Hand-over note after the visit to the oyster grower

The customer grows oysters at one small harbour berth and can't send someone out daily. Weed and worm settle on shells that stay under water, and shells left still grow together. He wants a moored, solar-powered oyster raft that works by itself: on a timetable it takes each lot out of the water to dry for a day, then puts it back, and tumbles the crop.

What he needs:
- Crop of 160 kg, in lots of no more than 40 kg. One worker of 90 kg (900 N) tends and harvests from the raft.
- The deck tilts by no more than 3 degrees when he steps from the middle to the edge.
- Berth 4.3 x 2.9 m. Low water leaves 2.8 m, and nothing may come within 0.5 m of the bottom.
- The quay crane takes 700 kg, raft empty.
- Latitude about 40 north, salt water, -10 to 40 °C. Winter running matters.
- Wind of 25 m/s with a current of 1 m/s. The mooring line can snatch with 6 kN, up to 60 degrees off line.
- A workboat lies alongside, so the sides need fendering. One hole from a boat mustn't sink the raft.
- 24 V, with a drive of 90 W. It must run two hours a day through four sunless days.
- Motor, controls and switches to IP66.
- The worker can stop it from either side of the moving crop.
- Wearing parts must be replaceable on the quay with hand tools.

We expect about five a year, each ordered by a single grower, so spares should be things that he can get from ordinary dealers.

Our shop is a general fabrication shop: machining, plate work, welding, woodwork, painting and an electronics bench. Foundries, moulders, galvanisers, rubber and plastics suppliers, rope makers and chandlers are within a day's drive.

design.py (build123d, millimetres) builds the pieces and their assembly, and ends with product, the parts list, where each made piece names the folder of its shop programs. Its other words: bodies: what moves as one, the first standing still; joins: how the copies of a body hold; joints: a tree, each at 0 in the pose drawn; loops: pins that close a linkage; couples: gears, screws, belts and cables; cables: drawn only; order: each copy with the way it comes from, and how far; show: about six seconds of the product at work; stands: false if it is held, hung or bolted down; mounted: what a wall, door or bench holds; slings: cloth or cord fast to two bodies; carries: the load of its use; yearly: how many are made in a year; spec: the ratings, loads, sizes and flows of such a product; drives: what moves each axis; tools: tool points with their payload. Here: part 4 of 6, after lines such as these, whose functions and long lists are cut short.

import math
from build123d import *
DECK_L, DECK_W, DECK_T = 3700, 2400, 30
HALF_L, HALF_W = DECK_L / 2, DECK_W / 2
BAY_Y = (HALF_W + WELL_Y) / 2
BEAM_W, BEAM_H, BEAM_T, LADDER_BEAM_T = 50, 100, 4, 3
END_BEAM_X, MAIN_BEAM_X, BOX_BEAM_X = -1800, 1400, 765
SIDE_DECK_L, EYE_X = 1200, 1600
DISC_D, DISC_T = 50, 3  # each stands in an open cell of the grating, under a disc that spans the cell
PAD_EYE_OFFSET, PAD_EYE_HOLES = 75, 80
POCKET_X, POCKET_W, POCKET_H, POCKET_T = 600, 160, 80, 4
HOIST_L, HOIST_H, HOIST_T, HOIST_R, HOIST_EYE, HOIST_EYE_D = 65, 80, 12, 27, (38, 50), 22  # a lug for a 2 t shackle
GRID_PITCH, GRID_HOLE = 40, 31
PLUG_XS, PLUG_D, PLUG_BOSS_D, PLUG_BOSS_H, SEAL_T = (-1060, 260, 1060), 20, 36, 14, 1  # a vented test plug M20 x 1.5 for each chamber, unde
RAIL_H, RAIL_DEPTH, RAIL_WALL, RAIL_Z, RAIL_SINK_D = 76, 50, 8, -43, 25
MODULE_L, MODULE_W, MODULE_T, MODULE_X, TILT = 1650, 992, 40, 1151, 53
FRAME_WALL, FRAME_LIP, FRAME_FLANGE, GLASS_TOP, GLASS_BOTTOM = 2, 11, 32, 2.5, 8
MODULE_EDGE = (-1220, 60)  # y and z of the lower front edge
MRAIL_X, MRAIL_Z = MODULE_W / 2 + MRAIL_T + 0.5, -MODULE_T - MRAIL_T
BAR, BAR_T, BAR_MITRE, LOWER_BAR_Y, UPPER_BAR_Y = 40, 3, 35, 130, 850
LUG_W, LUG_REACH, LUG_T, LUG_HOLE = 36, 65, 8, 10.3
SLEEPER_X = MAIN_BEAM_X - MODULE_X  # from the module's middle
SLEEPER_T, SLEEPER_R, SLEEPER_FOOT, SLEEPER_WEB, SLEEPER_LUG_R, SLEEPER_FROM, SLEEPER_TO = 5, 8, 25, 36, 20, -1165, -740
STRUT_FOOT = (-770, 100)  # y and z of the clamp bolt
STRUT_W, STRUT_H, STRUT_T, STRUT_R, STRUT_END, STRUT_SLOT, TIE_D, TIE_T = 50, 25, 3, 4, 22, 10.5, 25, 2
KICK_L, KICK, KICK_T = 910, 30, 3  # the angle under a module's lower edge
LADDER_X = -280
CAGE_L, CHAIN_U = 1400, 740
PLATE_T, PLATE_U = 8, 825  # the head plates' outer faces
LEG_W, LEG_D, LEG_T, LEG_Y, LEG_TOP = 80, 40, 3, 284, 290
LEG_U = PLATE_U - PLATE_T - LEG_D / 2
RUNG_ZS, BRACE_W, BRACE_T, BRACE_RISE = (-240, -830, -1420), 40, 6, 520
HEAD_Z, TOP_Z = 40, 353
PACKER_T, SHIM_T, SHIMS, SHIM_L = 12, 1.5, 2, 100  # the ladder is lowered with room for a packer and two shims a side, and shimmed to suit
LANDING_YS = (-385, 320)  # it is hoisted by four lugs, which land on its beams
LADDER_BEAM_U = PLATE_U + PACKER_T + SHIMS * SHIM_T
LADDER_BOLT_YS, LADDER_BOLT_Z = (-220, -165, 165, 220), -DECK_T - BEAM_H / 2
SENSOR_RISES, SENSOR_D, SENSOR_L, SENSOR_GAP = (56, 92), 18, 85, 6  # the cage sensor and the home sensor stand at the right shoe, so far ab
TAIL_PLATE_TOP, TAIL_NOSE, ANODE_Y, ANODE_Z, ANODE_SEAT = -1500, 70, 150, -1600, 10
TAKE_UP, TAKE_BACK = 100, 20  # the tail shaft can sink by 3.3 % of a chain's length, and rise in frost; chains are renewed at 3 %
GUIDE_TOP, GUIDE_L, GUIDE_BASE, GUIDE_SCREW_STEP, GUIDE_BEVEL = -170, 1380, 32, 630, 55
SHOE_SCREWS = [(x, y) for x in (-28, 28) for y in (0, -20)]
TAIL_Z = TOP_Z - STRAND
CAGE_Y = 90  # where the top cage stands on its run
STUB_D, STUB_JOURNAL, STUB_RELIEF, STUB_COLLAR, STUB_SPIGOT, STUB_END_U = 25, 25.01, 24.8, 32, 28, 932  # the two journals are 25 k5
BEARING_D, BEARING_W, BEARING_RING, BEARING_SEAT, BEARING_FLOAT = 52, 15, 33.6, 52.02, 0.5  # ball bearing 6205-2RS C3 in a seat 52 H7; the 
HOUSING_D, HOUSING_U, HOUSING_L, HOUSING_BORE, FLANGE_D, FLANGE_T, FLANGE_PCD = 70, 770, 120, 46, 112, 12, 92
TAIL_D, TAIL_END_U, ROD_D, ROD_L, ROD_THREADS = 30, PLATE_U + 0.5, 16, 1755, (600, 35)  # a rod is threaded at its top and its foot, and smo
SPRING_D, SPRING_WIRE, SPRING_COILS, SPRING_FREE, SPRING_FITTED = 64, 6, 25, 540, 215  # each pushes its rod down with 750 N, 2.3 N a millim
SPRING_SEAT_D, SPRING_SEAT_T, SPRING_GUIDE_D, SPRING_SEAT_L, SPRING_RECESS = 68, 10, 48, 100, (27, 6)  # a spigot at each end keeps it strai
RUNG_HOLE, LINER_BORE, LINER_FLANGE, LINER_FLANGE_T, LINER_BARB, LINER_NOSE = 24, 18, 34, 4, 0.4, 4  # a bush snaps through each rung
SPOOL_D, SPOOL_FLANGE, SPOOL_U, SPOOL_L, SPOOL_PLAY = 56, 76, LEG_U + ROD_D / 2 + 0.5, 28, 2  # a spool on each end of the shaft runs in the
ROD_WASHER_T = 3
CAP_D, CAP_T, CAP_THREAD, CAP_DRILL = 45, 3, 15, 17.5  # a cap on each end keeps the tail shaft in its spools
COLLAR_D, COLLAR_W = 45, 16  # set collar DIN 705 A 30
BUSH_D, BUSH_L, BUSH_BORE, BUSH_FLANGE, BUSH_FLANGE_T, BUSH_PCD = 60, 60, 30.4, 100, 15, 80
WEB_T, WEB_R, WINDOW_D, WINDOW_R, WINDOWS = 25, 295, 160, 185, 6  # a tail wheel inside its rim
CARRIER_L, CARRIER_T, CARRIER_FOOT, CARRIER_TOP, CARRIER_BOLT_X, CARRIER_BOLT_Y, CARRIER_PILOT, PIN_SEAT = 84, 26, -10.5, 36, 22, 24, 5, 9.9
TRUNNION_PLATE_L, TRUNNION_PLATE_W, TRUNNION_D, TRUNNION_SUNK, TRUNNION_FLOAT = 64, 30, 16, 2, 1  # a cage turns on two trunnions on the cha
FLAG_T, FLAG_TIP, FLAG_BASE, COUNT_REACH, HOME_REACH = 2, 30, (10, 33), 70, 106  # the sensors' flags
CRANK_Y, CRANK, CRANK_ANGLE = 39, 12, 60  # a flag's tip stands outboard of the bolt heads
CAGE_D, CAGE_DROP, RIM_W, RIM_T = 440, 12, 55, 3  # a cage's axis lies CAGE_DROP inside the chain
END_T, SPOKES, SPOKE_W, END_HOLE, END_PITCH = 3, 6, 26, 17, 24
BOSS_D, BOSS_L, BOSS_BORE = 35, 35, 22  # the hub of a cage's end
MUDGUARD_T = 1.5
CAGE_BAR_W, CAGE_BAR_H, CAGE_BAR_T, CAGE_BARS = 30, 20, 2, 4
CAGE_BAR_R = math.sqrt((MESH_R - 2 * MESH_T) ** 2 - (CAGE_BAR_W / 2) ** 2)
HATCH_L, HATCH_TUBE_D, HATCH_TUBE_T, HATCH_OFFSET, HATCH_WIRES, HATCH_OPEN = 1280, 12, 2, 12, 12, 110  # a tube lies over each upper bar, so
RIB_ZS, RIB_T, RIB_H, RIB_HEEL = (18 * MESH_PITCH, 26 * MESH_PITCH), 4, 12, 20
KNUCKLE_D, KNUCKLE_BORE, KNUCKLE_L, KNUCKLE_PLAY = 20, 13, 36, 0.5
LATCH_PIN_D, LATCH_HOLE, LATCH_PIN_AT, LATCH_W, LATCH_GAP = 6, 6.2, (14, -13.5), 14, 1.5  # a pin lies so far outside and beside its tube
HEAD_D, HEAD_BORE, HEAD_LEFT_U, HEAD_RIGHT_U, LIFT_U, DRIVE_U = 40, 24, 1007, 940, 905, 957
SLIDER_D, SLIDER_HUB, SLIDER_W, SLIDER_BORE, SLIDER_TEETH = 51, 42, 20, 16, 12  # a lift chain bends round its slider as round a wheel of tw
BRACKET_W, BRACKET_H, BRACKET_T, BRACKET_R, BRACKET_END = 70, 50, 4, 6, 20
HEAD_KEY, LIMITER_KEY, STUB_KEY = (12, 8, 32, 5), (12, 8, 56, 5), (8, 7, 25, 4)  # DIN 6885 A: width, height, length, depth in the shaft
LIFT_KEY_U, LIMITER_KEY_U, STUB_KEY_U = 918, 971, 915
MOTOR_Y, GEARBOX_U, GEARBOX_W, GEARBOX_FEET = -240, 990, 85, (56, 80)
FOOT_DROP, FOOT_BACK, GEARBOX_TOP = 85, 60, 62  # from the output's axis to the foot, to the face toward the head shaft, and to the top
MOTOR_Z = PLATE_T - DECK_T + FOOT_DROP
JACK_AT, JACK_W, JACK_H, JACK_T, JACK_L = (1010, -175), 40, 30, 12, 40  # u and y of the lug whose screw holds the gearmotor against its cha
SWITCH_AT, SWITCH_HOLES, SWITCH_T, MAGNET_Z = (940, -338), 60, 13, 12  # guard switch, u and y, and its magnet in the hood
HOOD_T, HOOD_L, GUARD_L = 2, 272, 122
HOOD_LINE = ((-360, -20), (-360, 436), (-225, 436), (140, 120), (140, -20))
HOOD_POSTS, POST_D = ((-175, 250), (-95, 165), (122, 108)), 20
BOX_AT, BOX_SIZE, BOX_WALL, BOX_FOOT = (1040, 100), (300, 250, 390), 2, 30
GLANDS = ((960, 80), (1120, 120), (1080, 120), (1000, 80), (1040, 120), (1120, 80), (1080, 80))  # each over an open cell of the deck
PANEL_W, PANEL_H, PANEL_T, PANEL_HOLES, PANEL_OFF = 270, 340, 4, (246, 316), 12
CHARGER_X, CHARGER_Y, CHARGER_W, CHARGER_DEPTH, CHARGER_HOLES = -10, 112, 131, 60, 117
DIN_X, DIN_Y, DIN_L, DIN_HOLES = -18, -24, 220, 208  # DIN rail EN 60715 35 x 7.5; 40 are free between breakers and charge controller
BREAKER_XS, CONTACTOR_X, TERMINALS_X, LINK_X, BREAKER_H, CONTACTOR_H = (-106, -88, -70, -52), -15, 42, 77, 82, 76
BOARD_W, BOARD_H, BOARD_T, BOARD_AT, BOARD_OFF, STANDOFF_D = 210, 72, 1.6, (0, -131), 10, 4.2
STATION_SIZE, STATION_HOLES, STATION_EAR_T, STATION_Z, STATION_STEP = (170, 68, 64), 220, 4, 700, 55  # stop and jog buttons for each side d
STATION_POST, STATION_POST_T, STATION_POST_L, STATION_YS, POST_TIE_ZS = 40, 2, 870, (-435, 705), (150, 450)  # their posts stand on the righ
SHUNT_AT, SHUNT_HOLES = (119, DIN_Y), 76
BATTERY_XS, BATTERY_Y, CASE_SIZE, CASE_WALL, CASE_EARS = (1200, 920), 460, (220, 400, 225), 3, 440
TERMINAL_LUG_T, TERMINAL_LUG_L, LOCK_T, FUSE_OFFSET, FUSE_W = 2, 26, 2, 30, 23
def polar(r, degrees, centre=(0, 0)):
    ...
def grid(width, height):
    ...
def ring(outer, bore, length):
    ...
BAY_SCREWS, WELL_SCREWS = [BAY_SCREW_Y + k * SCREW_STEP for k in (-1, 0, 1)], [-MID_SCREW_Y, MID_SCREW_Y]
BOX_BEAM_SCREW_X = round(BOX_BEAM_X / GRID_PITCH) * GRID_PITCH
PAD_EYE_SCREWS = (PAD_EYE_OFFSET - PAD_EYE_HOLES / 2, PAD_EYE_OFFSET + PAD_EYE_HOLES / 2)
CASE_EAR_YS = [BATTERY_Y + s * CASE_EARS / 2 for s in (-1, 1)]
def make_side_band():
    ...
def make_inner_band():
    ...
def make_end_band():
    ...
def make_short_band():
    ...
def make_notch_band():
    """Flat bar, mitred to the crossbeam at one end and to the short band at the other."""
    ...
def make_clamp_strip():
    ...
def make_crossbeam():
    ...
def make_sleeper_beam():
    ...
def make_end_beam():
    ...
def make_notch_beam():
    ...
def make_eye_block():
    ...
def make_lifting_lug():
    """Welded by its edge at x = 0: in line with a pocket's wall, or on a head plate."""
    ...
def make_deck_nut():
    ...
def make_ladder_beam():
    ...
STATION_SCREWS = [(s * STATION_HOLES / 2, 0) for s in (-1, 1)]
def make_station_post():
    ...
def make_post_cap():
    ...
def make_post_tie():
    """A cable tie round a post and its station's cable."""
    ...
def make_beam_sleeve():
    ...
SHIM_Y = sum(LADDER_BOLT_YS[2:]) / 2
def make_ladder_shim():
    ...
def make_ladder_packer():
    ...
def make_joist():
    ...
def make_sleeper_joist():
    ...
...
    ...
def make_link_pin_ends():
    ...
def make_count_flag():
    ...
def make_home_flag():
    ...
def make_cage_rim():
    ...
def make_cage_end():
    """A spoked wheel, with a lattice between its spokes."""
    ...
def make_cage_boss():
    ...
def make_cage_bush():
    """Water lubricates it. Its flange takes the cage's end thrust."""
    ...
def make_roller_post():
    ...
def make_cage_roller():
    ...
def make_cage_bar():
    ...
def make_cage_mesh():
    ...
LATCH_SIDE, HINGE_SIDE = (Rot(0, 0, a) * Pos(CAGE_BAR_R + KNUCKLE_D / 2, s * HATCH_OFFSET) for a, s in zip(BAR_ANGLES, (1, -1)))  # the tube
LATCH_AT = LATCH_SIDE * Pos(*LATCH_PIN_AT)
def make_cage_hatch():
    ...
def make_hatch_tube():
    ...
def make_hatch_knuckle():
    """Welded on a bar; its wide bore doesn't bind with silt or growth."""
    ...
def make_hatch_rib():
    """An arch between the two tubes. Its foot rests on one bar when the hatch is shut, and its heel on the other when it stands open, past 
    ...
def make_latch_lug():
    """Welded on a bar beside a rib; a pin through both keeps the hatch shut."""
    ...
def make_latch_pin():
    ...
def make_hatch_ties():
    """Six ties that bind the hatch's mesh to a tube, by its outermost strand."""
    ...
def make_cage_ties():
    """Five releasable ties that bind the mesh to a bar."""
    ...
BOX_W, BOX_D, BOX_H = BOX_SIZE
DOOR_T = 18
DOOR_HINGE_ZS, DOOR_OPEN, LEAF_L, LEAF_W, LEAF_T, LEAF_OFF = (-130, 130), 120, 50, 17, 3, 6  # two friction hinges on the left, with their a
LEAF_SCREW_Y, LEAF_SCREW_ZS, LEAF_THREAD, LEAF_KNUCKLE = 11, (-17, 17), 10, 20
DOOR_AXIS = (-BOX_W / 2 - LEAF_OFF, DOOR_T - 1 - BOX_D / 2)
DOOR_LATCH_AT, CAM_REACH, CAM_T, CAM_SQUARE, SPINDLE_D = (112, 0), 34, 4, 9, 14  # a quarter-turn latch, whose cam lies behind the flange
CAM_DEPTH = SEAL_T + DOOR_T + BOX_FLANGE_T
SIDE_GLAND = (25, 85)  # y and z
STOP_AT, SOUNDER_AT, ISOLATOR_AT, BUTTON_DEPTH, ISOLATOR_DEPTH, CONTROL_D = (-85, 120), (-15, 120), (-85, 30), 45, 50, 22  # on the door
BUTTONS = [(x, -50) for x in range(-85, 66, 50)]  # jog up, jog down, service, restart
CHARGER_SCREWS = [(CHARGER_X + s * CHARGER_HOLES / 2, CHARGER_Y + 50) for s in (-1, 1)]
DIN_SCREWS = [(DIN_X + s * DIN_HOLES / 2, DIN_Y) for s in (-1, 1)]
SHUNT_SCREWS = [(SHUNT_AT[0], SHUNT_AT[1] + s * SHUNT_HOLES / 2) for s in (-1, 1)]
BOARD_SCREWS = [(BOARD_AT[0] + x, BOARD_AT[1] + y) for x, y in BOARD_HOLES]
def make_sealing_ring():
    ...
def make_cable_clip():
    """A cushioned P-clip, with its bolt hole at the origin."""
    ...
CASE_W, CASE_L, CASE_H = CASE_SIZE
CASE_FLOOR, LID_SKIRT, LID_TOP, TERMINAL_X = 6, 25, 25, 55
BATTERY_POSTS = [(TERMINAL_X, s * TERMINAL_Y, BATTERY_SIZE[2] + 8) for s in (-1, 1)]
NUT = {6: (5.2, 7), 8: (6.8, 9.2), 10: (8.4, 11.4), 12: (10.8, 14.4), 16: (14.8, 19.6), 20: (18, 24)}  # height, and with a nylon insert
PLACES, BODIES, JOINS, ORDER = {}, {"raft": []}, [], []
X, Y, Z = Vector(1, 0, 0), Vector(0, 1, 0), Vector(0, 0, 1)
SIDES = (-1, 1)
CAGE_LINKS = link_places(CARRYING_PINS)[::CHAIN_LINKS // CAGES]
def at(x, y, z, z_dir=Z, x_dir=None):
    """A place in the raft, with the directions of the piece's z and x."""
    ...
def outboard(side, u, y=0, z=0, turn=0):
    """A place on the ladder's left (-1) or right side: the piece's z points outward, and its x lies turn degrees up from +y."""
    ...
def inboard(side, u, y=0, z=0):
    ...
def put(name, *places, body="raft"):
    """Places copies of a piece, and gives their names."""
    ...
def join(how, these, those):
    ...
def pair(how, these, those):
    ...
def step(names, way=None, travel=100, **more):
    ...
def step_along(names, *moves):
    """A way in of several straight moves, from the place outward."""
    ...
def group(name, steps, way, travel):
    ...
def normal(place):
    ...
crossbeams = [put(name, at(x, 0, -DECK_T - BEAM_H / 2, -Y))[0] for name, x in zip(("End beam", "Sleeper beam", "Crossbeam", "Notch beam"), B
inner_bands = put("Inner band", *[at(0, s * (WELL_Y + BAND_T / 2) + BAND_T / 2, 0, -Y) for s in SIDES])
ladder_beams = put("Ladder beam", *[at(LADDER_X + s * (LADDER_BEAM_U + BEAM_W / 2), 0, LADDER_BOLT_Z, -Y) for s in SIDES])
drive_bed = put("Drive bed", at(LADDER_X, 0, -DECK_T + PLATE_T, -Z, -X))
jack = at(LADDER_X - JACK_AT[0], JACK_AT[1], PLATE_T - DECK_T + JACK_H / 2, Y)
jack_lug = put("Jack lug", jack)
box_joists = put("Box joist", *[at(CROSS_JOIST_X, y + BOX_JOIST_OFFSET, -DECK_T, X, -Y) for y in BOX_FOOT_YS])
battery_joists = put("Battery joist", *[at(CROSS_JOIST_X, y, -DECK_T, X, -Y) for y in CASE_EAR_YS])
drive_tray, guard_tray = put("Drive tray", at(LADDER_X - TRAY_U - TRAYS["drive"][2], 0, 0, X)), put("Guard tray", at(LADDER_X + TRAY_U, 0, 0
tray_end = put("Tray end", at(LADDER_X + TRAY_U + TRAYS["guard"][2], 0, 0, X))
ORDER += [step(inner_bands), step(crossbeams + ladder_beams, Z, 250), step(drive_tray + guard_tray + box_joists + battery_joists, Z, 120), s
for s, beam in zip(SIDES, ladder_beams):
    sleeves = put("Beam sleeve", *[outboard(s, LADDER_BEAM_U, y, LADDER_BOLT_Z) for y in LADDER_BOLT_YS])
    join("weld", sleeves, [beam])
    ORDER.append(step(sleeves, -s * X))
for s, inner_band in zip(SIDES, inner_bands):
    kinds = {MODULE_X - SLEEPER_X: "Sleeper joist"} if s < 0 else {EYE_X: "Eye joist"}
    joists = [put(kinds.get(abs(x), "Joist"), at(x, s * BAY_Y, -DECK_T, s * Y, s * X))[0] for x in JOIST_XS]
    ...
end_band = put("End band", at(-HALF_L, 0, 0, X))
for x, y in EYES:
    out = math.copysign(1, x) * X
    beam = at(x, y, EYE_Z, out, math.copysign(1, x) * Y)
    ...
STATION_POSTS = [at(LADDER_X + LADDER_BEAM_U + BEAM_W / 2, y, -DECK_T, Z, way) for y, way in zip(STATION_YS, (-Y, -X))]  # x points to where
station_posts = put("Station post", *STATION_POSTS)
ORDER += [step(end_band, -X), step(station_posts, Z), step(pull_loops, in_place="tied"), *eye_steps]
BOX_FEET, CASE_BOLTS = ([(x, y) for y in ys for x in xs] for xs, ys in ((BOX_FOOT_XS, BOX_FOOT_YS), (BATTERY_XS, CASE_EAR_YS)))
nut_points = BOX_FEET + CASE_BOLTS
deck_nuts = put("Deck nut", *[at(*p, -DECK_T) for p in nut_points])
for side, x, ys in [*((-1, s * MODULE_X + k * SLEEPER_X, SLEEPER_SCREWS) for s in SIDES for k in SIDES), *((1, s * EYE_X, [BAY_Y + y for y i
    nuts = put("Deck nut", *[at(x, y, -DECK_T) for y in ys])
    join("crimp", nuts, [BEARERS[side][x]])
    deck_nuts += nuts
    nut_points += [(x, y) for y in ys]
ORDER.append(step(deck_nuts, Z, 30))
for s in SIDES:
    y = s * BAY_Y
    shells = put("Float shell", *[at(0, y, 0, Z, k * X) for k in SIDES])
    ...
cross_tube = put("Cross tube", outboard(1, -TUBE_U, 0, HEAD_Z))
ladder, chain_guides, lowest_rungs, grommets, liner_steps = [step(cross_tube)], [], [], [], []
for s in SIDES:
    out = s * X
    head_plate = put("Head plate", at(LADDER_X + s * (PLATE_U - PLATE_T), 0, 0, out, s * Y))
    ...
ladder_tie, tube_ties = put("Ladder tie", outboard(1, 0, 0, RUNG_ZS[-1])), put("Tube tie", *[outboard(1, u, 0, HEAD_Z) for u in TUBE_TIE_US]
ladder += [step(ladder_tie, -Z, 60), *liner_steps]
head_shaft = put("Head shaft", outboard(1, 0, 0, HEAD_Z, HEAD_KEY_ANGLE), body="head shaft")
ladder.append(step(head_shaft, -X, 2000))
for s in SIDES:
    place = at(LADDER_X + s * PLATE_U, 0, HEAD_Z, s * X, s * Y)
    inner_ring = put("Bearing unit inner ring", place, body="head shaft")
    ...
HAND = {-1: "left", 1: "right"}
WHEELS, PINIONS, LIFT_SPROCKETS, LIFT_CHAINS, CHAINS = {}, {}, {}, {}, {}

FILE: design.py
for s in SIDES:
    out = s * X
    for name, wheel in (("near", NEAR_WHEEL), ("far", FAR_WHEEL)):
        body, axis, key_angle = f"{HAND[s]} {name} wheel", wheel[:2], tooth_gap(LIFT_PINS, LIFT_PINION)
        housing = put("Bearing housing", outboard(s, HOUSING_U, *axis))
        seats = [outboard(s, u, *axis) for u in BEARING_US]
        outer_rings, inner_rings = put("Bearing outer ring", *seats), put("Bearing inner ring", *seats, body=body)
        stub = put("Stub shaft", outboard(s, STUB_START, *axis, key_angle), body=body)
        WHEELS[body] = put("Top wheel", outboard(s, CHAIN_U, *axis, tooth_gap(CARRYING_PINS, wheel)), body=body)
        clip = put("Circlip", seats[1] * Pos(0, 0, BEARING_W + 0.05), body=body)
        spacer = put("Bearing spacer", seats[0] * Pos(0, 0, BEARING_W), body=body)
        seals = put("Collar seal", outboard(s, HOUSING_U, *axis)) + put("Shaft seal", inboard(s, HOUSING_U + HOUSING_L, *axis))
        join("press", seals, housing)
        join("press", inner_rings, stub)
        join("weld", WHEELS[body], stub)
        join("snap", clip, stub)
        ladder += group(body, [step(stub), step(WHEELS[body], -out, 30), step(seals[:1], out, 170), step(outer_rings[:1] + inner_rings[:1], out, 170), step(spacer, out, 170), step(housing, out, 170),
                               step(outer_rings[1:] + inner_rings[1:], out, 80), step(clip, out, 60), step(seals[1:], out, 60)], -out, 160)
        ladder.append(step(put("Bolt M8x20", *[outboard(s, PLATE_U, axis[0] + y, axis[1] + z) for y, z in FLANGE_BOLTS]), out, 120))
        if name == "near":
            place = outboard(s, LIFT_U, *axis, key_angle)
            key, PINIONS[s] = put("Stub key", outboard(s, STUB_KEY_U, *axis, key_angle), body=body), put("Lift pinion", place, body=body)
            screw = place * Pos(STUB_D / 2 - STUB_KEY[3] + STUB_KEY[1] + 10, 0, SET_SCREW_Z) * Rot(0, 90, 0)
            ladder += [step(key, normal(screw), 10), step(PINIONS[s], out, 50), step(put("Set screw M6x10", screw, body=body), normal(screw), 20)]
    place = outboard(s, LIFT_U, 0, HEAD_Z, HEAD_KEY_ANGLE)
    screw = place * Pos(HEAD_D / 2 - HEAD_KEY[3] + HEAD_KEY[1] + 12, 0, SET_SCREW_Z) * Rot(0, 90, 0)
    LIFT_SPROCKETS[s], LIFT_CHAINS[s] = put("Lift sprocket", place, body="head shaft"), put("Lift chain", at(LADDER_X + s * LIFT_U, 0, 0, X))
    ladder += [step(put("Head key", outboard(s, LIFT_KEY_U, 0, HEAD_Z, HEAD_KEY_ANGLE), body="head shaft"), normal(screw), 10), step(LIFT_SPROCKETS[s], out, 130),
               step(put("Set screw M8x12", screw, body="head shaft"), normal(screw), 25)]
    slider = outboard(s, LIFT_U, *SLIDER_AT)
    head, foot = slider * Pos(0, 0, SLIDER_W / 2), inboard(s, PLATE_U + BRACKET_H - BRACKET_T, *SLIDER_AT)
    ladder += [step(put("Chain slider", slider) + put("Slider bush", slider), out, 50), step(put("Washer M10", head), out, 20), step(put("Bolt M10x65", head * Pos(0, 0, 2)), out, 80),
               *[step_along(put(piece, foot * Pos(0, 0, z)), -out * 22, Vector(0, *polar(100, LIFT_ANGLE + 90)), out * 100) for piece, z in (("Washer M10", 0), ("Lock nut M10", 2))],
               step(LIFT_CHAINS[s], in_place="wound")]

# ---- The limiter's sprocket slips at 70 N m, above what the loop takes at harvest. A jam on one side then puts 0.79 kN in the drive chain,
# 1.02 in that lift chain, and 1.78 with the preload and two cages in that carrying chain, which is 15 MPa in its eyes. Here the sprocket is fast on the shaft
place = outboard(-1, DRIVE_U, 0, HEAD_Z, HEAD_KEY_ANGLE)
screw = place * Pos(HEAD_D / 2 - HEAD_KEY[3] + HEAD_KEY[1] + 12, 0, LIMITER_SCREW_Z) * Rot(0, 90, 0)
limiter_sprocket = put("Limiter sprocket", outboard(-1, DRIVE_U, 0, HEAD_Z, tooth_gap(DRIVE_PINS, DRIVE_WHEEL)), body="head shaft")
ladder += [step(put("Limiter key", outboard(-1, LIMITER_KEY_U, 0, HEAD_Z, HEAD_KEY_ANGLE), body="head shaft"), normal(screw), 10),
           step(put("Torque limiter", place, body="head shaft") + limiter_sprocket, -X, 175), step(put("Set screw M8x12", screw, body="head shaft"), normal(screw), 25)]

# ---- A2, the tail shaft: two sprung rods push it down its slots, and keep 375 N in each strand. That falls by 29 N in 25 of travel, and is made up
# each season at the nuts under the springs; the gap under the top nut shows the travel left. This take-up is no joint here
tail_shaft = put("Tail shaft", outboard(1, 0, 0, TAIL_Z))
tail, tail_fittings = [step(tail_shaft)], []
for s in SIDES:
    out, name, body, u = s * X, f"{HAND[s]} tail wheel", "bottom cage", CHAIN_U + WEB_T / 2 - BUSH_SPIGOT
    place = outboard(s, u, 0, TAIL_Z, tooth_gap(CARRYING_PINS, TAIL_WHEEL))
    WHEELS[name], bush = put("Tail wheel", place * Pos(0, 0, CHAIN_U - u), body=body), put("Tail bush", place, body=body)
    heads = [place * Pos(*p, BUSH_SPIGOT - WEB_T) * Rot(180, 0, 0) for p in BUSH_BOLTS]
    pads, bolts = put("Large washer M6", *heads, body=body), put("Bolt M6x55", *[p * Pos(0, 0, 1.6) for p in heads], body=body)
    nuts = put("Lock nut M6", *[place * Pos(*p, BUSH_L) for p in BUSH_BOLTS], body=body)
    seats = [place * Pos(0, 0, z) * Rot(0, 0, 45) for z in (-2.2 - COLLAR_W, BUSH_L + 2.2)]
    collars, screws = put("Shaft collar", *seats), put("Set screw M8x8", *[p * Pos(TAIL_D / 2 + 8, 0, COLLAR_W / 2) * Rot(0, 90, 0) for p in seats])
    washers = put("Thrust washer", *[outboard(s, v, 0, TAIL_Z) for v in (u - 2.2, u + BUSH_L + 0.2)])
    rod = put("Tension rod", at(LADDER_X + s * LEG_U, 0, TAIL_Z - TAIL_D / 2 + ROD_L))
    tail += [step(collars[:1], out, 150), step(washers[:1], out, 150), *group(name, [step(bush), step(WHEELS[name], -out, 50), step(pads, -out, 30), step(bolts, -out, 60), step(nuts, out, 20)], out, 150),
             step(washers[1:], out), step(collars[1:], out), step(screws, Plane(seats[0]).x_dir, 350), step(rod, Z, 50), step(put("Tail spool", outboard(s, SPOOL_U, 0, TAIL_Z)), out, 40)]
    above, below = (at(LADDER_X + s * LEG_U, 0, RUNG_ZS[0] + k * LEG_D / 2, k * Z) for k in (1, -1))
    spring = put("Rod spring", below * Pos(0, 0, SPRING_SEAT_T))
    upper_seat = put("Spring seat", below)
    below *= Pos(0, 0, SPRING_FITTED + 2 * SPRING_SEAT_T)
    ladder += [{"group": f"spring {s}", "steps": [step(spring), step(upper_seat, Z), step(put("Spring seat", below * Rot(180, 0, 0)), -Z)]}, step_along([f"@spring {s}"], -Z * 10, -out * 120, Y * 500)]
    for piece, length in (("Large washer M16", ROD_WASHER_T), ("Nut M16", NUT[16][0]), ("Nut M16", NUT[16][0])):
        ladder.append(step(put(piece, below), -out))
        below *= Pos(0, 0, length)
    cap = outboard(s, TAIL_END_U, 0, TAIL_Z)
    tail_fittings += [step_along(put("Lock nut M16", above * Pos(0, 0, LINER_FLANGE_T + TAKE_UP)), Z * 40, -out * 120, Y * 500), step(put("Shaft cap", cap), out, 20), step(put("Bolt M8x16", cap * Pos(0, 0, CAP_T)), out, 30)]
    for k in SIDES:
        place = inboard(s, PLATE_U - PLATE_T, k * ANODE_Y, ANODE_Z)  # the plate is left bare under an anode
        ladder += [step_along(put("Anode", place), -out * 120, k * Y * 400), step(put("Bolt M8x30", outboard(s, PLATE_U, k * ANODE_Y, ANODE_Z)), out, 50),
                   step_along(put("Lock nut M8", place * Pos(0, 0, ANODE_SEAT)), -out * 120, k * Y * 400)]
        guide = at(LADDER_X + s * CHAIN_U, k * LEG_Y, GUIDE_TOP - GUIDE_L / 2, s * k * Z, out)
        chain_guides += [step_along(put("Chain guide", guide), -k * Y * 35, -out * 120, k * Y * 200), step(put("Tapping screw 6.3x55", *[inboard(s, STUB_START, k * LEG_Y, z) for z in GUIDE_SCREW_ZS]), -out, 70)]
    shoe = [put(piece, at(LADDER_X + s * CHAIN_U, CAGE_Y, SHOE_Z, k * X, k * Y)) for piece, k in (("Shoe block", s), ("Chain shoe", 1))]
    chain_guides += [*[step_along(names, -Z * 35, -out * 120, Z * 200) for names in shoe],
                     step(put("Tapping screw 6.3x55", *[inboard(s, STUB_START, CAGE_Y + y, SHOE_Z + z) for y, z in SHOE_SCREWS]), -out, 70)]
    CHAINS[s] = put("Carrying chain", at(LADDER_X + s * CHAIN_U, 0, 0, X))

# ---- Carriers: a screw of its own keeps each on its link when the cage is off
STAGES = ("top", "falling", "bottom", "rising")
CAGE_NAMES = [f"{stage} cage" for stage in STAGES]
LINKS = [at(LADDER_X, 0, 0, X) * link for link in CAGE_LINKS]
CARRIERS, link_pins, carrier_steps = {}, [], []
for k, (body, link) in enumerate(zip(CAGE_NAMES, LINKS)):
    for s in SIDES:
        outer = link * Rot(0, 90 - 90 * s, 0) * Pos(0, 0, CHAIN_U)
        inner = outer * Rot(0, 180, 0)
        link_pins += put("Link pin ends", inner, outer, body=body)
        seat, CARRIERS[body, s] = put("Carrier seat", inner, body=body), put("Carrier half", outer, body=body)
        pair("press", link_pins[-2:], seat + CARRIERS[body, s])
        carrier_steps += [step(seat, -s * X, 30), step_along(CARRIERS[body, s], s * X * 10.8, Plane(link).y_dir * 60)]
        if s > 0:
            carrier_steps.append(step(put("Count flag" if k else "Home flag", outer * Pos(0, 0, CARRIER_T), body=body), Plane(link).y_dir, 50))
        carrier_steps.append(step(put("Tapping screw 6.3x45", outer * Pos(*CARRIER_SCREW, CARRIER_T + FLAG_T * (s > 0)), body=body), s * X, 50))
ladder += [*group("tail", tail, -Z, 1750), *tail_fittings, step(CHAINS[-1] + CHAINS[1] + link_pins, in_place="wound"), *carrier_steps, *chain_guides]

# ---- The ladder is lowered whole until its lugs rest on the beams, and comes out the same way
ORDER += group("ladder", ladder, Z, 2300)
for s in SIDES:
    ORDER.append(step_along(put("Bolt M12x90", *[inboard(s, PLATE_U - PLATE_T, y, LADDER_BOLT_Z) for y in LADDER_BOLT_YS]), -s * X * 200, Z * 600))
    for k, landing in zip(SIDES, LANDING_YS):
        aside = abs(landing) - SHIM_Y - (SHIM_L + HOIST_T) / 2 - 1.5
        for piece, u in [("Ladder packer", 0), *(("Ladder shim", PACKER_T + n * SHIM_T) for n in range(SHIMS))]:
            ORDER.append(step_along(put(piece, at(LADDER_X + s * (PLATE_U + u), k * SHIM_Y, LADDER_BOLT_Z, s * X, s * Y)), Z * 70, k * Y * aside, Z * 40, s * X * 400))
    ORDER.append(step(put("Lock nut M12", *[outboard(s, LADDER_BEAM_U + BEAM_W, y, LADDER_BOLT_Z) for y in LADDER_BOLT_YS]), s * X, 20))
ORDER += grommets

# ---- The gearmotor drives the head shaft 15 to 35
motor_angle = tooth_gap(DRIVE_PINS, DRIVE_PINION)
place = outboard(-1, DRIVE_U, MOTOR_Y, MOTOR_Z, motor_angle)
screw = place * Pos(STUB_D / 2 - STUB_KEY[3] + STUB_KEY[1] + 10, 0, SET_SCREW_Z) * Rot(0, 90, 0)
gearmotor = put("Gearmotor case", outboard(-1, GEARBOX_U, MOTOR_Y, MOTOR_Z, 180)) + put("Gearmotor output", outboard(-1, GEARBOX_U, MOTOR_Y, MOTOR_Z, motor_angle), body="gearmotor output")
motor_pinion, drive_chain = put("Pinion", place, body="gearmotor output"), put("Drive chain", at(LADDER_X - DRIVE_U, 0, 0, X))
feet = [at(LADDER_X - u, y, -DECK_T, -Z) for u, y in FOOT_SCREWS]
ORDER += [*group("gearmotor", [step(gearmotor), step(motor_pinion, X, 50), step(put("Set screw M6x10", screw, body="gearmotor output"), normal(screw), 20)], -X, 700),
          step(put("Washer M8", *feet), -Z, 30), step(put("Bolt M8x20", *[p * Pos(0, 0, 1.6) for p in feet]), -Z, 30), step(drive_chain, in_place="wound"),
          step(put("Nut M8", jack * Pos(0, 0, JACK_T)), Y, 20), step(put("Bolt M8x40", jack * Pos(0, 0, MOTOR_Y + FOOT_BACK + JACK_L - JACK_AT[1])), Y, 50)]
ORDER += [step(put("Guard switch", at(LADDER_X - SWITCH_AT[0], SWITCH_AT[1], PLATE_T - DECK_T)), Z, 30),
          step(put("Cap screw M4x20", *[at(LADDER_X - u, y, PLATE_T - DECK_T + SWITCH_T) for u, y in SWITCH_SCREWS]), Z, 30)]
SENSOR_U = CHAIN_U + CARRIER_T + CRANK + FLAG_T + SENSOR_GAP
# The loop stops when a flag stands before the lower sensor, with its cage on the shoes; only the home flag reaches the upper one.
# If no flag comes within 190 s of a start, the controller drops the contactor and sounds, and stays off until the restart button is pressed
for y, z in SENSORS:
    ORDER += [step(put("Sensor nut", outboard(1, PLATE_U - PLATE_T - 4, y, z)), Y, 60), step(put("Proximity sensor", outboard(1, SENSOR_U, y, z)), X),
              step(put("Sensor nut", outboard(1, PLATE_U, y, z)), X, 50)]
clip = outboard(1, PLATE_U, *SENSOR_CLIP, -90)
ORDER += [step(put("Cable clip", clip), X, 60), step(put("Bolt M8x20", clip * Pos(0, 0, 1)), X, 40), step_along(put("Lock nut M8", inboard(1, PLATE_U - PLATE_T, *SENSOR_CLIP)), -X * 15, Y * 60, Z * 200)]
ORDER.append(step(tube_ties, in_place="tied"))

# ---- A stop and jog station for each side deck, 700 above it
for place, upright in zip(STATION_POSTS, station_posts):
    front = Plane(place).x_dir
    station = place * Plane(origin=(STATION_POST / 2, 0, DECK_T + STATION_Z), x_dir=Z, z_dir=X).location
    seats = [station * Pos(*p) for p in STATION_SCREWS]
    nuts, cap, ties = put("Deck nut", *seats), put("Post cap", place * Pos(0, 0, STATION_POST_L)), put("Post tie", *[place * Pos(0, 0, z) for z in POST_TIE_ZS])
    join("crimp", nuts, [upright])
    join("press", cap, [upright])
    join("tie", ties, [upright])
    ORDER += [step(nuts, front, 30), step(cap, Z, 30), step(put("Station case", station) + put("Station mushroom", station), front, 30),
              step(put("Bolt M6x16", *[p * Pos(0, 0, STATION_EAR_T) for p in seats]), front, 70), step(ties, in_place="tied")]

# ---- Decks and rub rail
for s in SIDES:
    for end in SIDES:
        ORDER.append(step(put("Side deck", at(end * SIDE_DECK_L / 2, s * BAY_Y, -DECK_T / 2, Z, s * X)), Z, 60))
ORDER.append(step(put("Drive deck", at(0, 0, -DECK_T / 2)) + put("Notch deck", at(0, 0, -DECK_T / 2)), Z, 60))
deck_points = [(x, s * y) for s in SIDES for y in BAY_SCREWS[::2] for end in SIDES for x in (end * POCKET_X - s * GRID_PITCH / 2, end * EYE_X)]
deck_points += [(end * x, y) for end in SIDES for x in (MODULE_X - SLEEPER_X, MAIN_BEAM_X) for y in BAY_SCREWS]
deck_points += [(x, y) for y in WELL_SCREWS for x in (END_BEAM_X, BOX_BEAM_SCREW_X, MAIN_BEAM_X)]
ORDER.append(step(put("Deck spacer", *[at(*p, -DECK_T) for p in deck_points + nut_points]), Z, 40))
ORDER += [step(put("Deck disc", *[at(*p, 0) for p in deck_points]), Z, 20), step(put("Tapping screw 6.3x45", *[at(*p, DISC_T) for p in deck_points]), Z, 60)]
PAD_EYES = {s: put("Pad eye", at(s * EYE_X, BAY_Y + PAD_EYE_OFFSET, 0, Z, Y)) for s in SIDES}
ORDER += [step(PAD_EYES[-1] + PAD_EYES[1], Z, 20), step(put("Bolt M6x50", *[at(s * EYE_X, BAY_Y + y, 5) for s in SIDES for y in PAD_EYE_SCREWS]), Z, 60)]
rails = [("Mid rail", "mid", at(0, s * HALF_W, RAIL_Z, X, s * Y)) for s in SIDES]
rails += [("Corner rail", "corner", at(0, s * HALF_W, RAIL_Z, end * X, s * Y)) for s in SIDES for end in SIDES]
rails += [("Short rail", "short", at(HALF_L, 0, RAIL_Z, s * Y, X)) for s in SIDES] + [("End rail", "end", at(-HALF_L, 0, RAIL_Z, Y, -X))]
for name, kind, place in rails:
    screws = [place * Pos(RAIL_WALL, 0, z) * Rot(0, 90, 0) for z in RAILS[kind][3]]
    ORDER += [step(put(name, place), normal(screws[0]), 60), step(put("Tapping screw 6.3x22", *screws), normal(screws[0]), 70)]

# ---- Control box
door = at(BOX_AT[0], BOX_AT[1] - BOX_D / 2 + DOOR_T - 2, BOX_FOOT + BOX_H / 2, -Y)

panel = at(BOX_AT[0], BOX_AT[1] + BOX_D / 2 - BOX_WALL - PANEL_OFF, BOX_FOOT + BOX_H / 2, -Y)
face = panel * Pos(0, 0, PANEL_T)
box = [step(put("Control box", at(*BOX_AT, BOX_FOOT)))]
for place, wall in [*((at(*p, BOX_FOOT, -Z), BOX_WALL + 1) for p in GLANDS), (at(BOX_AT[0] + BOX_W / 2, *SIDE_GLAND, X), BOX_WALL)]:
    box += [step(put("Sealing ring", place), normal(place), 20), step(put("Gland", place * Pos(0, 0, SEAL_T)), normal(place), 20),
            step_along(put("Gland nut", place * Pos(0, 0, -wall - 6)), -normal(place) * 40, -Y * 250)]
ORDER += [step(put("Box foot", *[at(*p, 0) for p in BOX_FEET]), Z, 20), *group("control box", box, Z, 100),
          *[step_along(put(piece, *[at(*p, BOX_FOOT + BOX_WALL + 1 + z) for p in BOX_FEET]), Z * 120, -Y * 300) for piece, z in (("Sealing washer", 0), ("Washer M6", SEAL_T), ("Bolt M6x80", SEAL_T + 1.6))]]
mounting_panel, din_rail = put("Panel", panel), put("DIN rail", face * Pos(DIN_X, DIN_Y))
standoffs = put("Standoff", *[panel * Pos(*p) for p in BOARD_SCREWS])
devices = [put(f"{circuit} breaker", face * Pos(x, DIN_Y))[0] for circuit, x in zip(("Module", "Module", "Drive", "Board"), BREAKER_XS)]
devices += put("Contactor", face * Pos(CONTACTOR_X, DIN_Y)) + put("Terminal block", face * Pos(TERMINALS_X, DIN_Y)) + put("Link terminal", face * Pos(LINK_X, DIN_Y))
join("press", standoffs, mounting_panel)
join("snap", devices, din_rail)
fitted = put("Charge controller", face * Pos(CHARGER_X, CHARGER_Y)) + put("Shunt", face * Pos(*SHUNT_AT))
board = panel * Pos(*BOARD_AT, BOARD_OFF)
ORDER += group("panel", [step(mounting_panel), step(standoffs, Y, 20), step(din_rail + fitted, -Y, 30), step(devices, -Y, 30),
                         step(put("Cap screw M4x8", *[face * Pos(*p, 4) for p in (*CHARGER_SCREWS, *SHUNT_SCREWS)]) + put("Cap screw M4x6", *[face * Pos(*p, 1) for p in DIN_SCREWS]), -Y, 20),
                         step(put("Control board", board), -Y, 30), step(put("Cap screw M3x8", *[panel * Pos(*p, BOARD_OFF + BOARD_T) for p in BOARD_SCREWS]), -Y, 20)], -Y, 260)
ORDER.append(step(put("Bolt M6x12", *[face * Pos(*p) for p in grid(*PANEL_HOLES)]), -Y, 20))


# ---- Its door opens without a tool or a loose part, and the hinges hold it where it is left
def on_box_door(name, *places):
    return put(name, *places, body="box door")


box_door, door_gasket = on_box_door("Box door", door), on_box_door("Door gasket", door * Pos(0, 0, -2))
stop, sounder, isolator, lock, *buttons = (door * Pos(*p, DOOR_T - 2) for p in (STOP_AT, SOUNDER_AT, ISOLATOR_AT, DOOR_LATCH_AT, *BUTTONS))
sealed = Pos(0, 0, SEAL_T)
cam = lock * sealed * Pos(0, 0, -CAM_DEPTH - CAM_T)
latch_cam, behind = put("Latch cam", cam, body="door latch"), cam * Rot(180, 0, 0)
controls = [step(on_box_door("Panel seal", isolator * Pos(0, 0, -BOX_WALL - SEAL_T)), Y, 50), step(on_box_door("Isolator", isolator), Y, 50),
            step(on_box_door("Panel seal", stop, sounder, lock, *buttons), -Y, 50), step(on_box_door("Panel nut", isolator), -Y, 60),
            step(on_box_door("Stop button", stop * sealed) + on_box_door("Sounder", sounder * sealed) + on_box_door("Push button", *[p * sealed for p in buttons]), -Y, 60),
            step(on_box_door("Door latch", lock * sealed) + put("Latch knob", lock * sealed, body="door latch"), -Y, 60),
            step(on_box_door("Panel nut", *[p * Pos(0, 0, -BOX_WALL - 5) for p in (stop, sounder, lock, *buttons)]), Y, 60), step(latch_cam, Y, 30),
            step(put("Large washer M6", behind, body="door latch"), Y, 30), step(put("Bolt M6x12", behind * Pos(0, 0, 1.6), body="door latch"), Y, 30)]
join("glue", door_gasket, box_door)
DOOR_HINGES = [at(*BOX_AT, BOX_FOOT + BOX_H / 2 + z) * Pos(*DOOR_AXIS) for z in DOOR_HINGE_ZS]
DOOR_LEAVES = [put("Box leaf", place) + on_box_door("Door leaf", place) for place in DOOR_HINGES]
ORDER += [{"group": "door", "steps": [step(box_door), step(door_gasket, Y, 20), *controls]}, step_along(["@door"], -X * 10, -Y * 80), *[step(leaves, -X, 30) for leaves in DOOR_LEAVES]]
for k, body in zip(SIDES, ("box door", "raft")):
    screws = [place * Pos(LEAF_OFF - LEAF_T, k * LEAF_SCREW_Y, z) * Rot(0, -90, 0) for place in DOOR_HINGES for z in LEAF_SCREW_ZS]
    ORDER.append(step(put("Cap screw M4x12", *screws, body=body), -X, 30))

# ---- Batteries
for x in BATTERY_XS:
    case, lid, strap = put("Battery case", at(x, BATTERY_Y, 0)), put("Battery lid", at(x, BATTERY_Y, CASE_H)), put("Battery strap", at(x, BATTERY_Y, 0))
    posts = [at(x, BATTERY_Y, CASE_FLOOR) * Pos(*p) for p in BATTERY_POSTS]
    join("tie", strap, case + lid)
    ears = [at(x, y, CASE_FLOOR) for y in CASE_EAR_YS]
    ORDER += [step(case, Z), step(put("Large washer M6", *ears), Z, 20), step(put("Bolt M6x50", *[p * Pos(0, 0, 1.6) for p in ears]), Z, 60),
              step(put("Battery", at(x, BATTERY_Y, CASE_FLOOR)), Z, 240),
              step(put("Main fuse" if x == BATTERY_XS[0] else "Cable lug", posts[0]) + put("Cable lug", posts[1]), Z, 30),
              step(put("Lock washer", *[p * Pos(0, 0, TERMINAL_LUG_T) for p in posts]), Z, 30), step(put("Bolt M8x12", *[p * Pos(0, 0, TERMINAL_LUG_T + LOCK_T) for p in posts]), Z, 30),
              step(lid, Z, 60), step(strap, in_place="tied")]

# ---- Cages: each hangs on two trunnions, whose plates lie in the carriers and are bolted through them. Past a wheel its trailing rollers bear on the chains
# and turn it over, which tumbles the crop. On the top run its hatch opens from the far deck, once two pins are drawn
HATCH_AXES, LATCHES, CATCHES = {}, {}, {}
for stage, carrier, link in zip(STAGES, CAGE_NAMES, LINKS):
    cage, outward, body, hatch = link * Pos(0, -CAGE_DROP), Plane(link).y_dir, f"{stage} drum", f"{stage} hatch"
    bar_places = [cage * Rot(0, 0, a) for a in BAR_ANGLES]
    bars = put("Cage bar", *[p * Pos(CAGE_BAR_R - CAGE_BAR_H / 2, 0) for p in bar_places], body=body)
    tubes = put("Hatch tube", *[cage * side * Pos(0, 0, -HATCH_L / 2) for side in (LATCH_SIDE, HINGE_SIDE)], body=hatch)
    HATCH_AXES[stage] = list((cage * HINGE_SIDE).position)
    steps, hatch_steps, latch_steps, fittings, bolt_steps = [step(bars)], [step(tubes)], [], [], []
    for s in SIDES:
        turn = Rot(0, 90 - 90 * s, 0)
        inside = cage * turn * Pos(0, 0, CAGE_INSIDE / 2)
        end, rim = put("Cage end", inside, body=body), put("Cage rim", cage * turn * Pos(0, 0, CAGE_L / 2 - RIM_W), body=body)
        hub, axles = link * turn * Pos(0, 0, CAGE_L / 2 - BOSS_L), [inside * Pos(*p, END_T) for p in ROLLER_POSTS]
        boss, bush, posts = put("Cage boss", hub, body=body), put("Cage bush", hub, body=body), put("Roller post", *axles, body=body)
        join("weld", end, bars + rim + boss + posts)
        join("press", bush, boss)
        steps += [step(end, s * X), step(rim + boss + posts, s * X)]
        seat = link * turn * Pos(0, 0, CHAIN_U - CARRIER_T) * Rot(0, 180, 0)
        plate, trunnion = put("Trunnion plate", seat, body=carrier), put("Trunnion", seat * Pos(0, 0, TRUNNION_SUNK), body=carrier)
        join("weld", trunnion, plate)
        fittings += [step(bush, s * X, 50), *group(trunnion[0].lower(), [step(plate), step(trunnion, -s * X, 20)], s * X, 70),
                     step(put("Cage roller", *[p * Pos(0, 0, 0.5) for p in axles], body=body), s * X)]
        for piece, z in (("Mudguard washer", 0), ("Bolt M6x12", MUDGUARD_T)):
            fittings += [step(put(piece, *[p * Pos(0, 0, ROLLER_POST_L + z) for p in axles], body=body), s * X, 20),
                         step_along(put(piece, seat * Pos(0, 0, TRUNNION_SUNK + TRUNNION_L + z), body=carrier), -s * X * 120, -outward * 300)]
        knuckle = put("Hatch knuckle", cage * HINGE_SIDE * turn * Pos(0, 0, RIB_ZS[0] - RIB_T / 2 - KNUCKLE_PLAY - KNUCKLE_L), body=body)
        ribs = put("Hatch rib", *[cage * Pos(0, 0, s * z) for z in RIB_ZS], body=hatch)
        latch = cage * LATCH_AT * Rot(90 - 90 * s, 0, 0) * Pos(0, 0, RIB_ZS[0] + 1.5 * RIB_T + LATCH_GAP)
        lug, LATCHES[stage, s] = put("Latch lug", latch, body=body), list(latch.position)
        join("weld", ribs, tubes)
        pair("weld", lug + knuckle, bars)
        hatch_steps += [step(knuckle, s * X, 320), step(ribs[:1], s * X, 280), step(ribs[1:], s * X, 40)]
        pin = put("Latch pin", latch, body=f"{stage} {HAND[s]} pin")
        CATCHES[stage] = pin + ribs[:1]
        latch_steps += [step(lug, Plane(latch).x_dir, 50), step(pin, s * X, 25)]
        seats = [link * turn * Pos(*p, CHAIN_U + CARRIER_T) for p in CARRIER_BOLTS]
        if s < 0:
            bolt_steps.append(step(put("Washer M8", *seats, body=carrier), -X, 20))
        bolt_steps.append(step(put("Bolt M8x65", *[p * Pos(0, 0, FLAG_T if s > 0 else 1.6) for p in seats], body=carrier), s * X, 70))
    anode = inside * Pos(*CAGE_ANODE, END_T)  # the end is left bare under it
    steps += [*group(hatch, hatch_steps, outward, 60), *latch_steps, *fittings,
              step(put("Anode", anode, body=body), X, 30), step(put("Bolt M8x25", anode * Pos(0, 0, ANODE_SEAT), body=body), X, 40),
              step_along(put("Lock nut M8", inside * Pos(*CAGE_ANODE) * Rot(180, 0, 0), body=body), -X * 150, outward * 300)]
    netting, ties = put("Cage mesh", cage, body=body), put("Cage ties", *bar_places, body=body)
    flap, flap_ties = put("Cage hatch", cage, body=hatch), put("Hatch ties", *[cage * Rot(0, turn, 0) for turn in (0, 180)], body=hatch)
    pair("tie", ties + flap_ties, bars + tubes)
    join("tie", ties, netting)
    join("tie", flap_ties, flap)
    steps += [step(netting, in_place="wound"), step(ties, in_place="tied")]
    ORDER += [*group(body, steps, outward, 60), *bolt_steps, step(flap, in_place="wound"), step(flap_ties, in_place="tied")]

# ---- Hoods over the drive and the right lift chain. The carrying chains run in the open, at 10 mm/s: the sounder warns of each timed start,
# and in service mode they move only while a jog button is held
for s, name, length in ((-1, "Hood wrap", HOOD_L), (1, "Guard wrap", GUARD_L)):
    wrap = put(name, at(LADDER_X + s * (PLATE_U + 1 + length / 2) - length / 2, 0, 0, X))
    cover = put("Hood cover", at(LADDER_X + s * (PLATE_U + 1 + length + HOOD_T / 2) - HOOD_T / 2, 0, 0, X))
    cheek = put("Hood cheek", at(LADDER_X + s * (PLATE_U + 1 + HOOD_T / 2) - HOOD_T / 2, 0, 0, X))
    join("weld", wrap, cover + cheek)
    steps = [step(wrap), step(cover, s * X), step(cheek, -s * X)]
    if s < 0:
        steps += [step(put("Guard magnet", at(LADDER_X - SWITCH_AT[0], HOOD_LINE[0][0] + HOOD_T, MAGNET_Z, Y)), -Z, 60),
                  step(put("Cap screw M4x12", *[at(LADDER_X - u, HOOD_LINE[0][0], MAGNET_Z, -Y) for u, _ in SWITCH_SCREWS]), -Y, 20)]
    moves = [Z * 450] if s < 0 else [Z * 180, X * 150, Z * 300]  # the right one comes in under the sensors
    ORDER += [{"group": name.lower(), "steps": steps}, step_along(["@" + name.lower()], *moves),
              step(put("Bolt M6x12", *[outboard(s, PLATE_U + 1 + length + HOOD_T, *p) for p in HOOD_POSTS]), s * X, 20)]

# ---- Solar modules: each hinges on two sleepers, and two slotted struts hold its tilt
UP_SLOPE, GLASS = Vector(0, *polar(1, TILT)), Vector(0, *polar(1, TILT + 90))
CLAMPS, STAYS = {}, {}
for s in SIDES:
    body, stay_body = f"{HAND[s]} module", f"{HAND[s]} struts"
    module = at(s * MODULE_X, *MODULE_EDGE, GLASS, X)
    webs = [s * MODULE_X + k * SLEEPER_X - SLEEPER_FOOT - SLEEPER_T for k in SIDES]  # x of the face that each strut is clamped to
    sleepers, kick = put("Sleeper", *[at(x + SLEEPER_FOOT + SLEEPER_T, 0, 0) for x in webs]), put("Kick angle", at(s * MODULE_X, SLEEPER_FROM - KICK, 0, X))
    join("weld", kick, sleepers)
    ORDER += [*group(f"{body} base", [step(sleepers), step(kick, -Y)], Z, 50),
              step(put("Bolt M6x50", *[at(x + SLEEPER_FOOT + SLEEPER_T, y, SLEEPER_T) for x in webs for y in SLEEPER_SCREWS]), Z, 60)]
    module_rails = [put(name, module * Plane(origin=(k * MRAIL_X, MRAIL_MID, MRAIL_Z), z_dir=k * Y, x_dir=-k * X).location, body=body)[0]
                    for k, name in zip(SIDES, ("Left module rail", "Right module rail"))]
    bars = put("Module bar", *[module * Pos(0, y, MRAIL_Z - BAR / 2) * Rot(0, 90, 0) for y in (LOWER_BAR_Y, UPPER_BAR_Y)], body=body)
    hinge_lugs = put("Hinge lug", *[at(x - 1.8 - LUG_T, *HINGE, X, UP_SLOPE) for x in webs], body=body)
    strut_lugs = put("Hinge lug", *[at(x + 1.8, *STRUT_TOP, X, GLASS) for x in webs], body=body)
    join("weld", module_rails, bars)
    join("weld", hinge_lugs, bars[:1])
    join("weld", strut_lugs, bars[1:])
    unit = [put(name, module, body=body)[0] for name in ("Module laminate", "Module cells", "Junction box", "Module seal", "Module frame")]
    join("glue", unit[:1], unit[1:4])
    join("glue", unit[3:4], unit[4:])
    mounts = [module * Pos(*p) for p in MOUNT_HOLES]
    nuts = put("Lock nut M8", *[p * Pos(0, 0, FRAME_WALL - MODULE_T) for p in mounts], body=body)
    ORDER += group(body, [step(bars), step(module_rails, GLASS), step(hinge_lugs, -UP_SLOPE), step(strut_lugs, -GLASS), step(unit, GLASS),
                          step_along(nuts[:2], GLASS * 5, X * 60, -GLASS * 150), step_along(nuts[2:], GLASS * 5, -X * 60, -GLASS * 150),
                          step(put("Bolt M8x20", *[p * Pos(0, 0, MRAIL_Z) * Rot(180, 0, 0) for p in mounts], body=body), -GLASS, 30)], UP_SLOPE, 200)
    along = Vector(0, *polar(1, STRUT_ANGLE))
    struts, tie = put("Strut", *[at(x, *STRUT_FOOT, -X, along) for x in webs], body=stay_body), put("Strut tie", at(webs[0], *polar(0.6 * STRUT_L, STRUT_ANGLE, STRUT_FOOT), X), body=stay_body)
    join("weld", tie, struts)
    ORDER += group(stay_body, [step(tie), step(struts[:1], -X), step(struts[1:], X)], Y, 100)
    clear = (Y * 120, s * X * 1300)  # out from under the module
    for axis, way, wall, holder in ((HINGE, -1, SLEEPER_T, "raft"), (STRUT_TOP, 1, STRUT_T, stay_body)):
        seats = [at(x, *axis, way * X) for x in webs]
        ORDER += [step_along(put("Pivot washer", *seats, body=holder), *clear), step_along(put("Pivot screw", *[p * Pos(0, 0, 10) for p in seats], body=holder), way * X * 40, *clear),
                  step_along(put("Lock nut M8", *[p * Pos(0, 0, -wall) * Rot(180, 0, 0) for p in seats], body=holder), -way * X * 30, *clear)]
    washers = put("Washer M10", *[at(x - STRUT_T, *STRUT_FOOT, -X) for x in webs])
    CLAMPS[s] = [washers[0], struts[0]]
    ORDER += [step_along(washers, -X * 30, *clear), step_along(put("Bolt M10x25", *[at(x - STRUT_T - 2, *STRUT_FOOT, -X) for x in webs]), -X * 50, *clear),
              step_along(put("Lock nut M10", *[at(x + SLEEPER_T, *STRUT_FOOT, X) for x in webs]), X * 25, *clear)]
    STAYS[s] = put("Orange stay" if s > 0 else "Green stay", at(0, 0, 0))
    join("tie", STAYS[s], PAD_EYES[s])
    ORDER.append(step(STAYS[s], in_place="tied"))
lashing = put("Lashing", at(0, 0, 0))
join("rests", lashing, ["Notch deck-1"])
ORDER.append(step(lashing, Z, 10))


def copies(name, piece):
    return [place * piece for place in PLACES[name]]


if __name__ == "__main__":
    assembly = Compound(children=[
        *copies("Side band", make_side_band()),  # Side band
        *copies("Inner band", make_inner_band()),  # Inner band
        *copies("End band", make_end_band()),  # End band
        *copies("Short band", make_short_band()),  # Short band
        *copies("Drive bed", make_drive_bed()),  # Drive bed
        *copies("Drive tray", make_drive_tray()),  # Drive tray
        *copies("Guard tray", make_guard_tray()),  # Guard tray
        *copies("Tray end", make_tray_end()),  # Tray end
        *copies("Notch band", make_notch_band()),  # Notch band
        *copies("Clamp strip", make_clamp_strip()),  # Clamp strip
        *copies("Crossbeam", make_crossbeam()),  # Crossbeam
        *copies("Sleeper beam", make_sleeper_beam()),  # Sleeper beam
        *copies("End beam", make_end_beam()),  # End beam
        *copies("Notch beam", make_notch_beam()),  # Notch beam
        *copies("Ladder beam", make_ladder_beam()),  # Ladder beam
        *copies("Station post", make_station_post()),  # Station post
        *copies("Post cap", make_post_cap()),  # Post cap
        *copies("Post tie", make_post_tie()),  # Post tie
        *copies("Beam sleeve", make_beam_sleeve()),  # Beam sleeve
        *copies("Joist", make_joist()),  # Joist
        *copies("Sleeper joist", make_sleeper_joist()),  # Sleeper joist
        *copies("Eye joist", make_eye_joist()),  # Eye joist
        *copies("Battery joist", make_battery_joist()),  # Battery joist
        *copies("Box joist", make_box_joist()),  # Box joist
        *copies("Lifting pocket", make_lifting_pocket()),  # Lifting pocket
        *copies("Pocket pin", make_pocket_pin()),  # Pocket pin
        *copies("Lifting lug", make_lifting_lug()),  # Lifting lug
        *copies("Eye block", make_eye_block()),  # Eye block
        *copies("Jack lug", make_jack_lug()),  # Jack lug
        *copies("Ladder shim", make_ladder_shim()),  # Ladder shim
        *copies("Ladder packer", make_ladder_packer()),  # Ladder packer
        *copies("Deck nut", make_deck_nut()),  # Deck nut
        *copies("Pull loop", make_pull_loop()),  # Pull loop
        *copies("Mooring eye", make_mooring_eye()),  # Mooring eye
        *copies("Float shell", make_float_shell()),  # Float shell
        *copies("Float lid", make_float_lid()),  # Float lid
        *copies("End lid", make_end_lid()),  # End lid
        *copies("Bulkhead", make_bulkhead()),  # Bulkhead
        *copies("Float end", make_float_end()),  # Float end
        *copies("Recess wall", make_recess_wall()),  # Recess wall
        *copies("Recess shelf", make_recess_shelf()),  # Recess shelf
        *copies("Plug boss", make_plug_boss()),  # Plug boss
        *copies("Float insert", make_float_insert()),  # Float insert
        *copies("Float shim", make_float_shim()),  # Float shim
        *copies("Test plug", make_test_plug()),  # Test plug
        *copies("Sealing ring", make_sealing_ring()),  # Sealing ring
        *copies("Side deck", make_side_deck()),  # Side deck
        *copies("Drive deck", make_drive_deck()),  # Drive deck
        *copies("Notch deck", make_notch_deck()),  # Notch deck
        *copies("Deck disc", make_deck_disc()),  # Deck disc
        *copies("Deck spacer", make_deck_spacer()),  # Deck spacer
        *copies("Mid rail", make_mid_rail()),  # Mid rail
        *copies("Corner rail", make_corner_rail()),  # Corner rail
        *copies("Short rail", make_short_rail()),  # Short rail
        *copies("End rail", make_end_rail()),  # End rail
        *copies("Pad eye", make_pad_eye()),  # Pad eye
        *copies("Head plate", make_head_plate()),  # Head plate
        *copies("Sensor plate", make_sensor_plate()),  # Sensor plate
        *copies("Tail plate", make_tail_plate()),  # Tail plate
        *copies("Cross tube", make_cross_tube()),  # Cross tube
        *copies("Leg", make_leg()),  # Leg
        *copies("Rung", make_rung()),  # Rung
        *copies("Rung bush", make_rung_bush()),  # Rung bush
        *copies("Ladder tie", make_ladder_tie()),  # Ladder tie
        *copies("Brace", make_brace()),  # Brace
        *copies("Knee brace", make_knee_brace()),  # Knee brace
        *copies("Hood post", make_hood_post()),  # Hood post
        *copies("Guard post", make_guard_post()),  # Guard post
        *copies("Shoe post", make_shoe_post()),  # Shoe post
        *copies("Slider bracket", make_slider_bracket()),  # Slider bracket
        *copies("Chain guide", make_chain_guide()),  # Chain guide
        *copies("Chain shoe", make_chain_shoe()),  # Chain shoe
        *copies("Shoe block", make_shoe_block()),  # Shoe block
        *copies("Grommet", make_grommet()),  # Grommet
        *copies("Tube tie", make_tube_tie()),  # Tube tie

        *copies("Cable clip", make_cable_clip()),  # Cable clip
        *copies("Anode", make_anode()),  # Anode
        *copies("Head shaft", make_head_shaft()),  # Head shaft
        *copies("Head key", make_head_key()),  # Head key
        *copies("Limiter key", make_limiter_key()),  # Limiter key
        *copies("Bearing unit housing", make_bearing_unit_housing()),  # Bearing unit housing
        *copies("Bearing unit inner ring", make_bearing_unit_inner_ring()),  # Bearing unit inner ring
        *copies("Bearing housing", make_bearing_housing()),  # Bearing housing
        *copies("Bearing outer ring", make_bearing_outer_ring()),  # Bearing outer ring
        *copies("Bearing inner ring", make_bearing_inner_ring()),  # Bearing inner ring
        *copies("Bearing spacer", make_bearing_spacer()),  # Bearing spacer
        *copies("Collar seal", make_collar_seal()),  # Collar seal
        *copies("Shaft seal", make_shaft_seal()),  # Shaft seal
        *copies("Stub shaft", make_stub_shaft()),  # Stub shaft
        *copies("Top wheel", make_top_wheel()),  # Top wheel
        *copies("Circlip", make_circlip()),  # Circlip
        *copies("Stub key", make_stub_key()),  # Stub key
        *copies("Pinion", make_pinion()),  # Pinion
        *copies("Lift pinion", make_lift_pinion()),  # Lift pinion
        *copies("Lift sprocket", make_lift_sprocket()),  # Lift sprocket
        *copies("Torque limiter", make_torque_limiter()),  # Torque limiter
        *copies("Limiter sprocket", make_limiter_sprocket()),  # Limiter sprocket
        *copies("Lift chain", make_lift_chain()),  # Lift chain
        *copies("Chain slider", make_chain_slider()),  # Chain slider
        *copies("Slider bush", make_slider_bush()),  # Slider bush
        *copies("Drive chain", make_drive_chain()),  # Drive chain
        *copies("Gearmotor case", make_gearmotor_case()),  # Gearmotor case
        *copies("Gearmotor output", make_gearmotor_output()),  # Gearmotor output
        *copies("Hood wrap", make_hood_wrap()),  # Hood wrap
        *copies("Guard wrap", make_guard_wrap()),  # Guard wrap
        *copies("Hood cover", make_hood_cover()),  # Hood cover
        *copies("Hood cheek", make_hood_cheek()),  # Hood cheek
        *copies("Tail shaft", make_tail_shaft()),  # Tail shaft
        *copies("Shaft cap", make_shaft_cap()),  # Shaft cap
        *copies("Tail wheel", make_tail_wheel()),  # Tail wheel
        *copies("Tail bush", make_tail_bush()),  # Tail bush
        *copies("Shaft collar", make_shaft_collar()),  # Shaft collar
        *copies("Thrust washer", ring(54, TAIL_D + 0.5, 2)),  # Thrust washer
        *copies("Tension rod", make_tension_rod()),  # Tension rod
        *copies("Rod spring", make_rod_spring()),  # Rod spring
        *copies("Spring seat", make_spring_seat()),  # Spring seat
        *copies("Tail spool", make_tail_spool()),  # Tail spool
        *copies("Carrying chain", make_carrying_chain()),  # Carrying chain
        *copies("Carrier half", make_carrier_half()),  # Carrier half
        *copies("Carrier seat", make_carrier_seat()),  # Carrier seat
        *copies("Trunnion plate", make_trunnion_plate()),  # Trunnion plate
        *copies("Trunnion", make_trunnion()),  # Trunnion
        *copies("Link pin ends", make_link_pin_ends()),  # Link pin ends
        *copies("Home flag", make_home_flag()),  # Home flag
        *copies("Count flag", make_count_flag()),  # Count flag
        *copies("Cage rim", make_cage_rim()),  # Cage rim
        *copies("Cage end", make_cage_end()),  # Cage end
        *copies("Cage boss", make_cage_boss()),  # Cage boss
        *copies("Cage bush", make_cage_bush()),  # Cage bush
        *copies("Roller post", make_roller_post()),  # Roller post
        *copies("Cage roller", make_cage_roller()),  # Cage roller
        *copies("Cage bar", make_cage_bar()),  # Cage bar
        *copies("Cage mesh", make_cage_mesh()),  # Cage mesh
        *copies("Cage hatch", make_cage_hatch()),  # Cage hatch
        *copies("Cage ties", make_cage_ties()),  # Cage ties
        *copies("Hatch tube", make_hatch_tube()),  # Hatch tube
        *copies("Hatch rib", make_hatch_rib()),  # Hatch rib
        *copies("Hatch knuckle", make_hatch_knuckle()),  # Hatch knuckle
        *copies("Latch lug", make_latch_lug()),  # Latch lug
        *copies("Latch pin", make_latch_pin()),  # Latch pin
        *copies("Hatch ties", make_hatch_ties()),  # Hatch ties
        *copies("Module frame", make_module_frame()),  # Module frame
        *copies("Module seal", make_module_seal()),  # Module seal
        *copies("Module laminate", make_module_laminate()),  # Module laminate
        *copies("Module cells", make_module_cells()),  # Module cells
        *copies("Junction box", make_junction_box()),  # Junction box
        *copies("Left module rail", make_left_module_rail()),  # Left module rail
        *copies("Right module rail", make_right_module_rail()),  # Right module rail
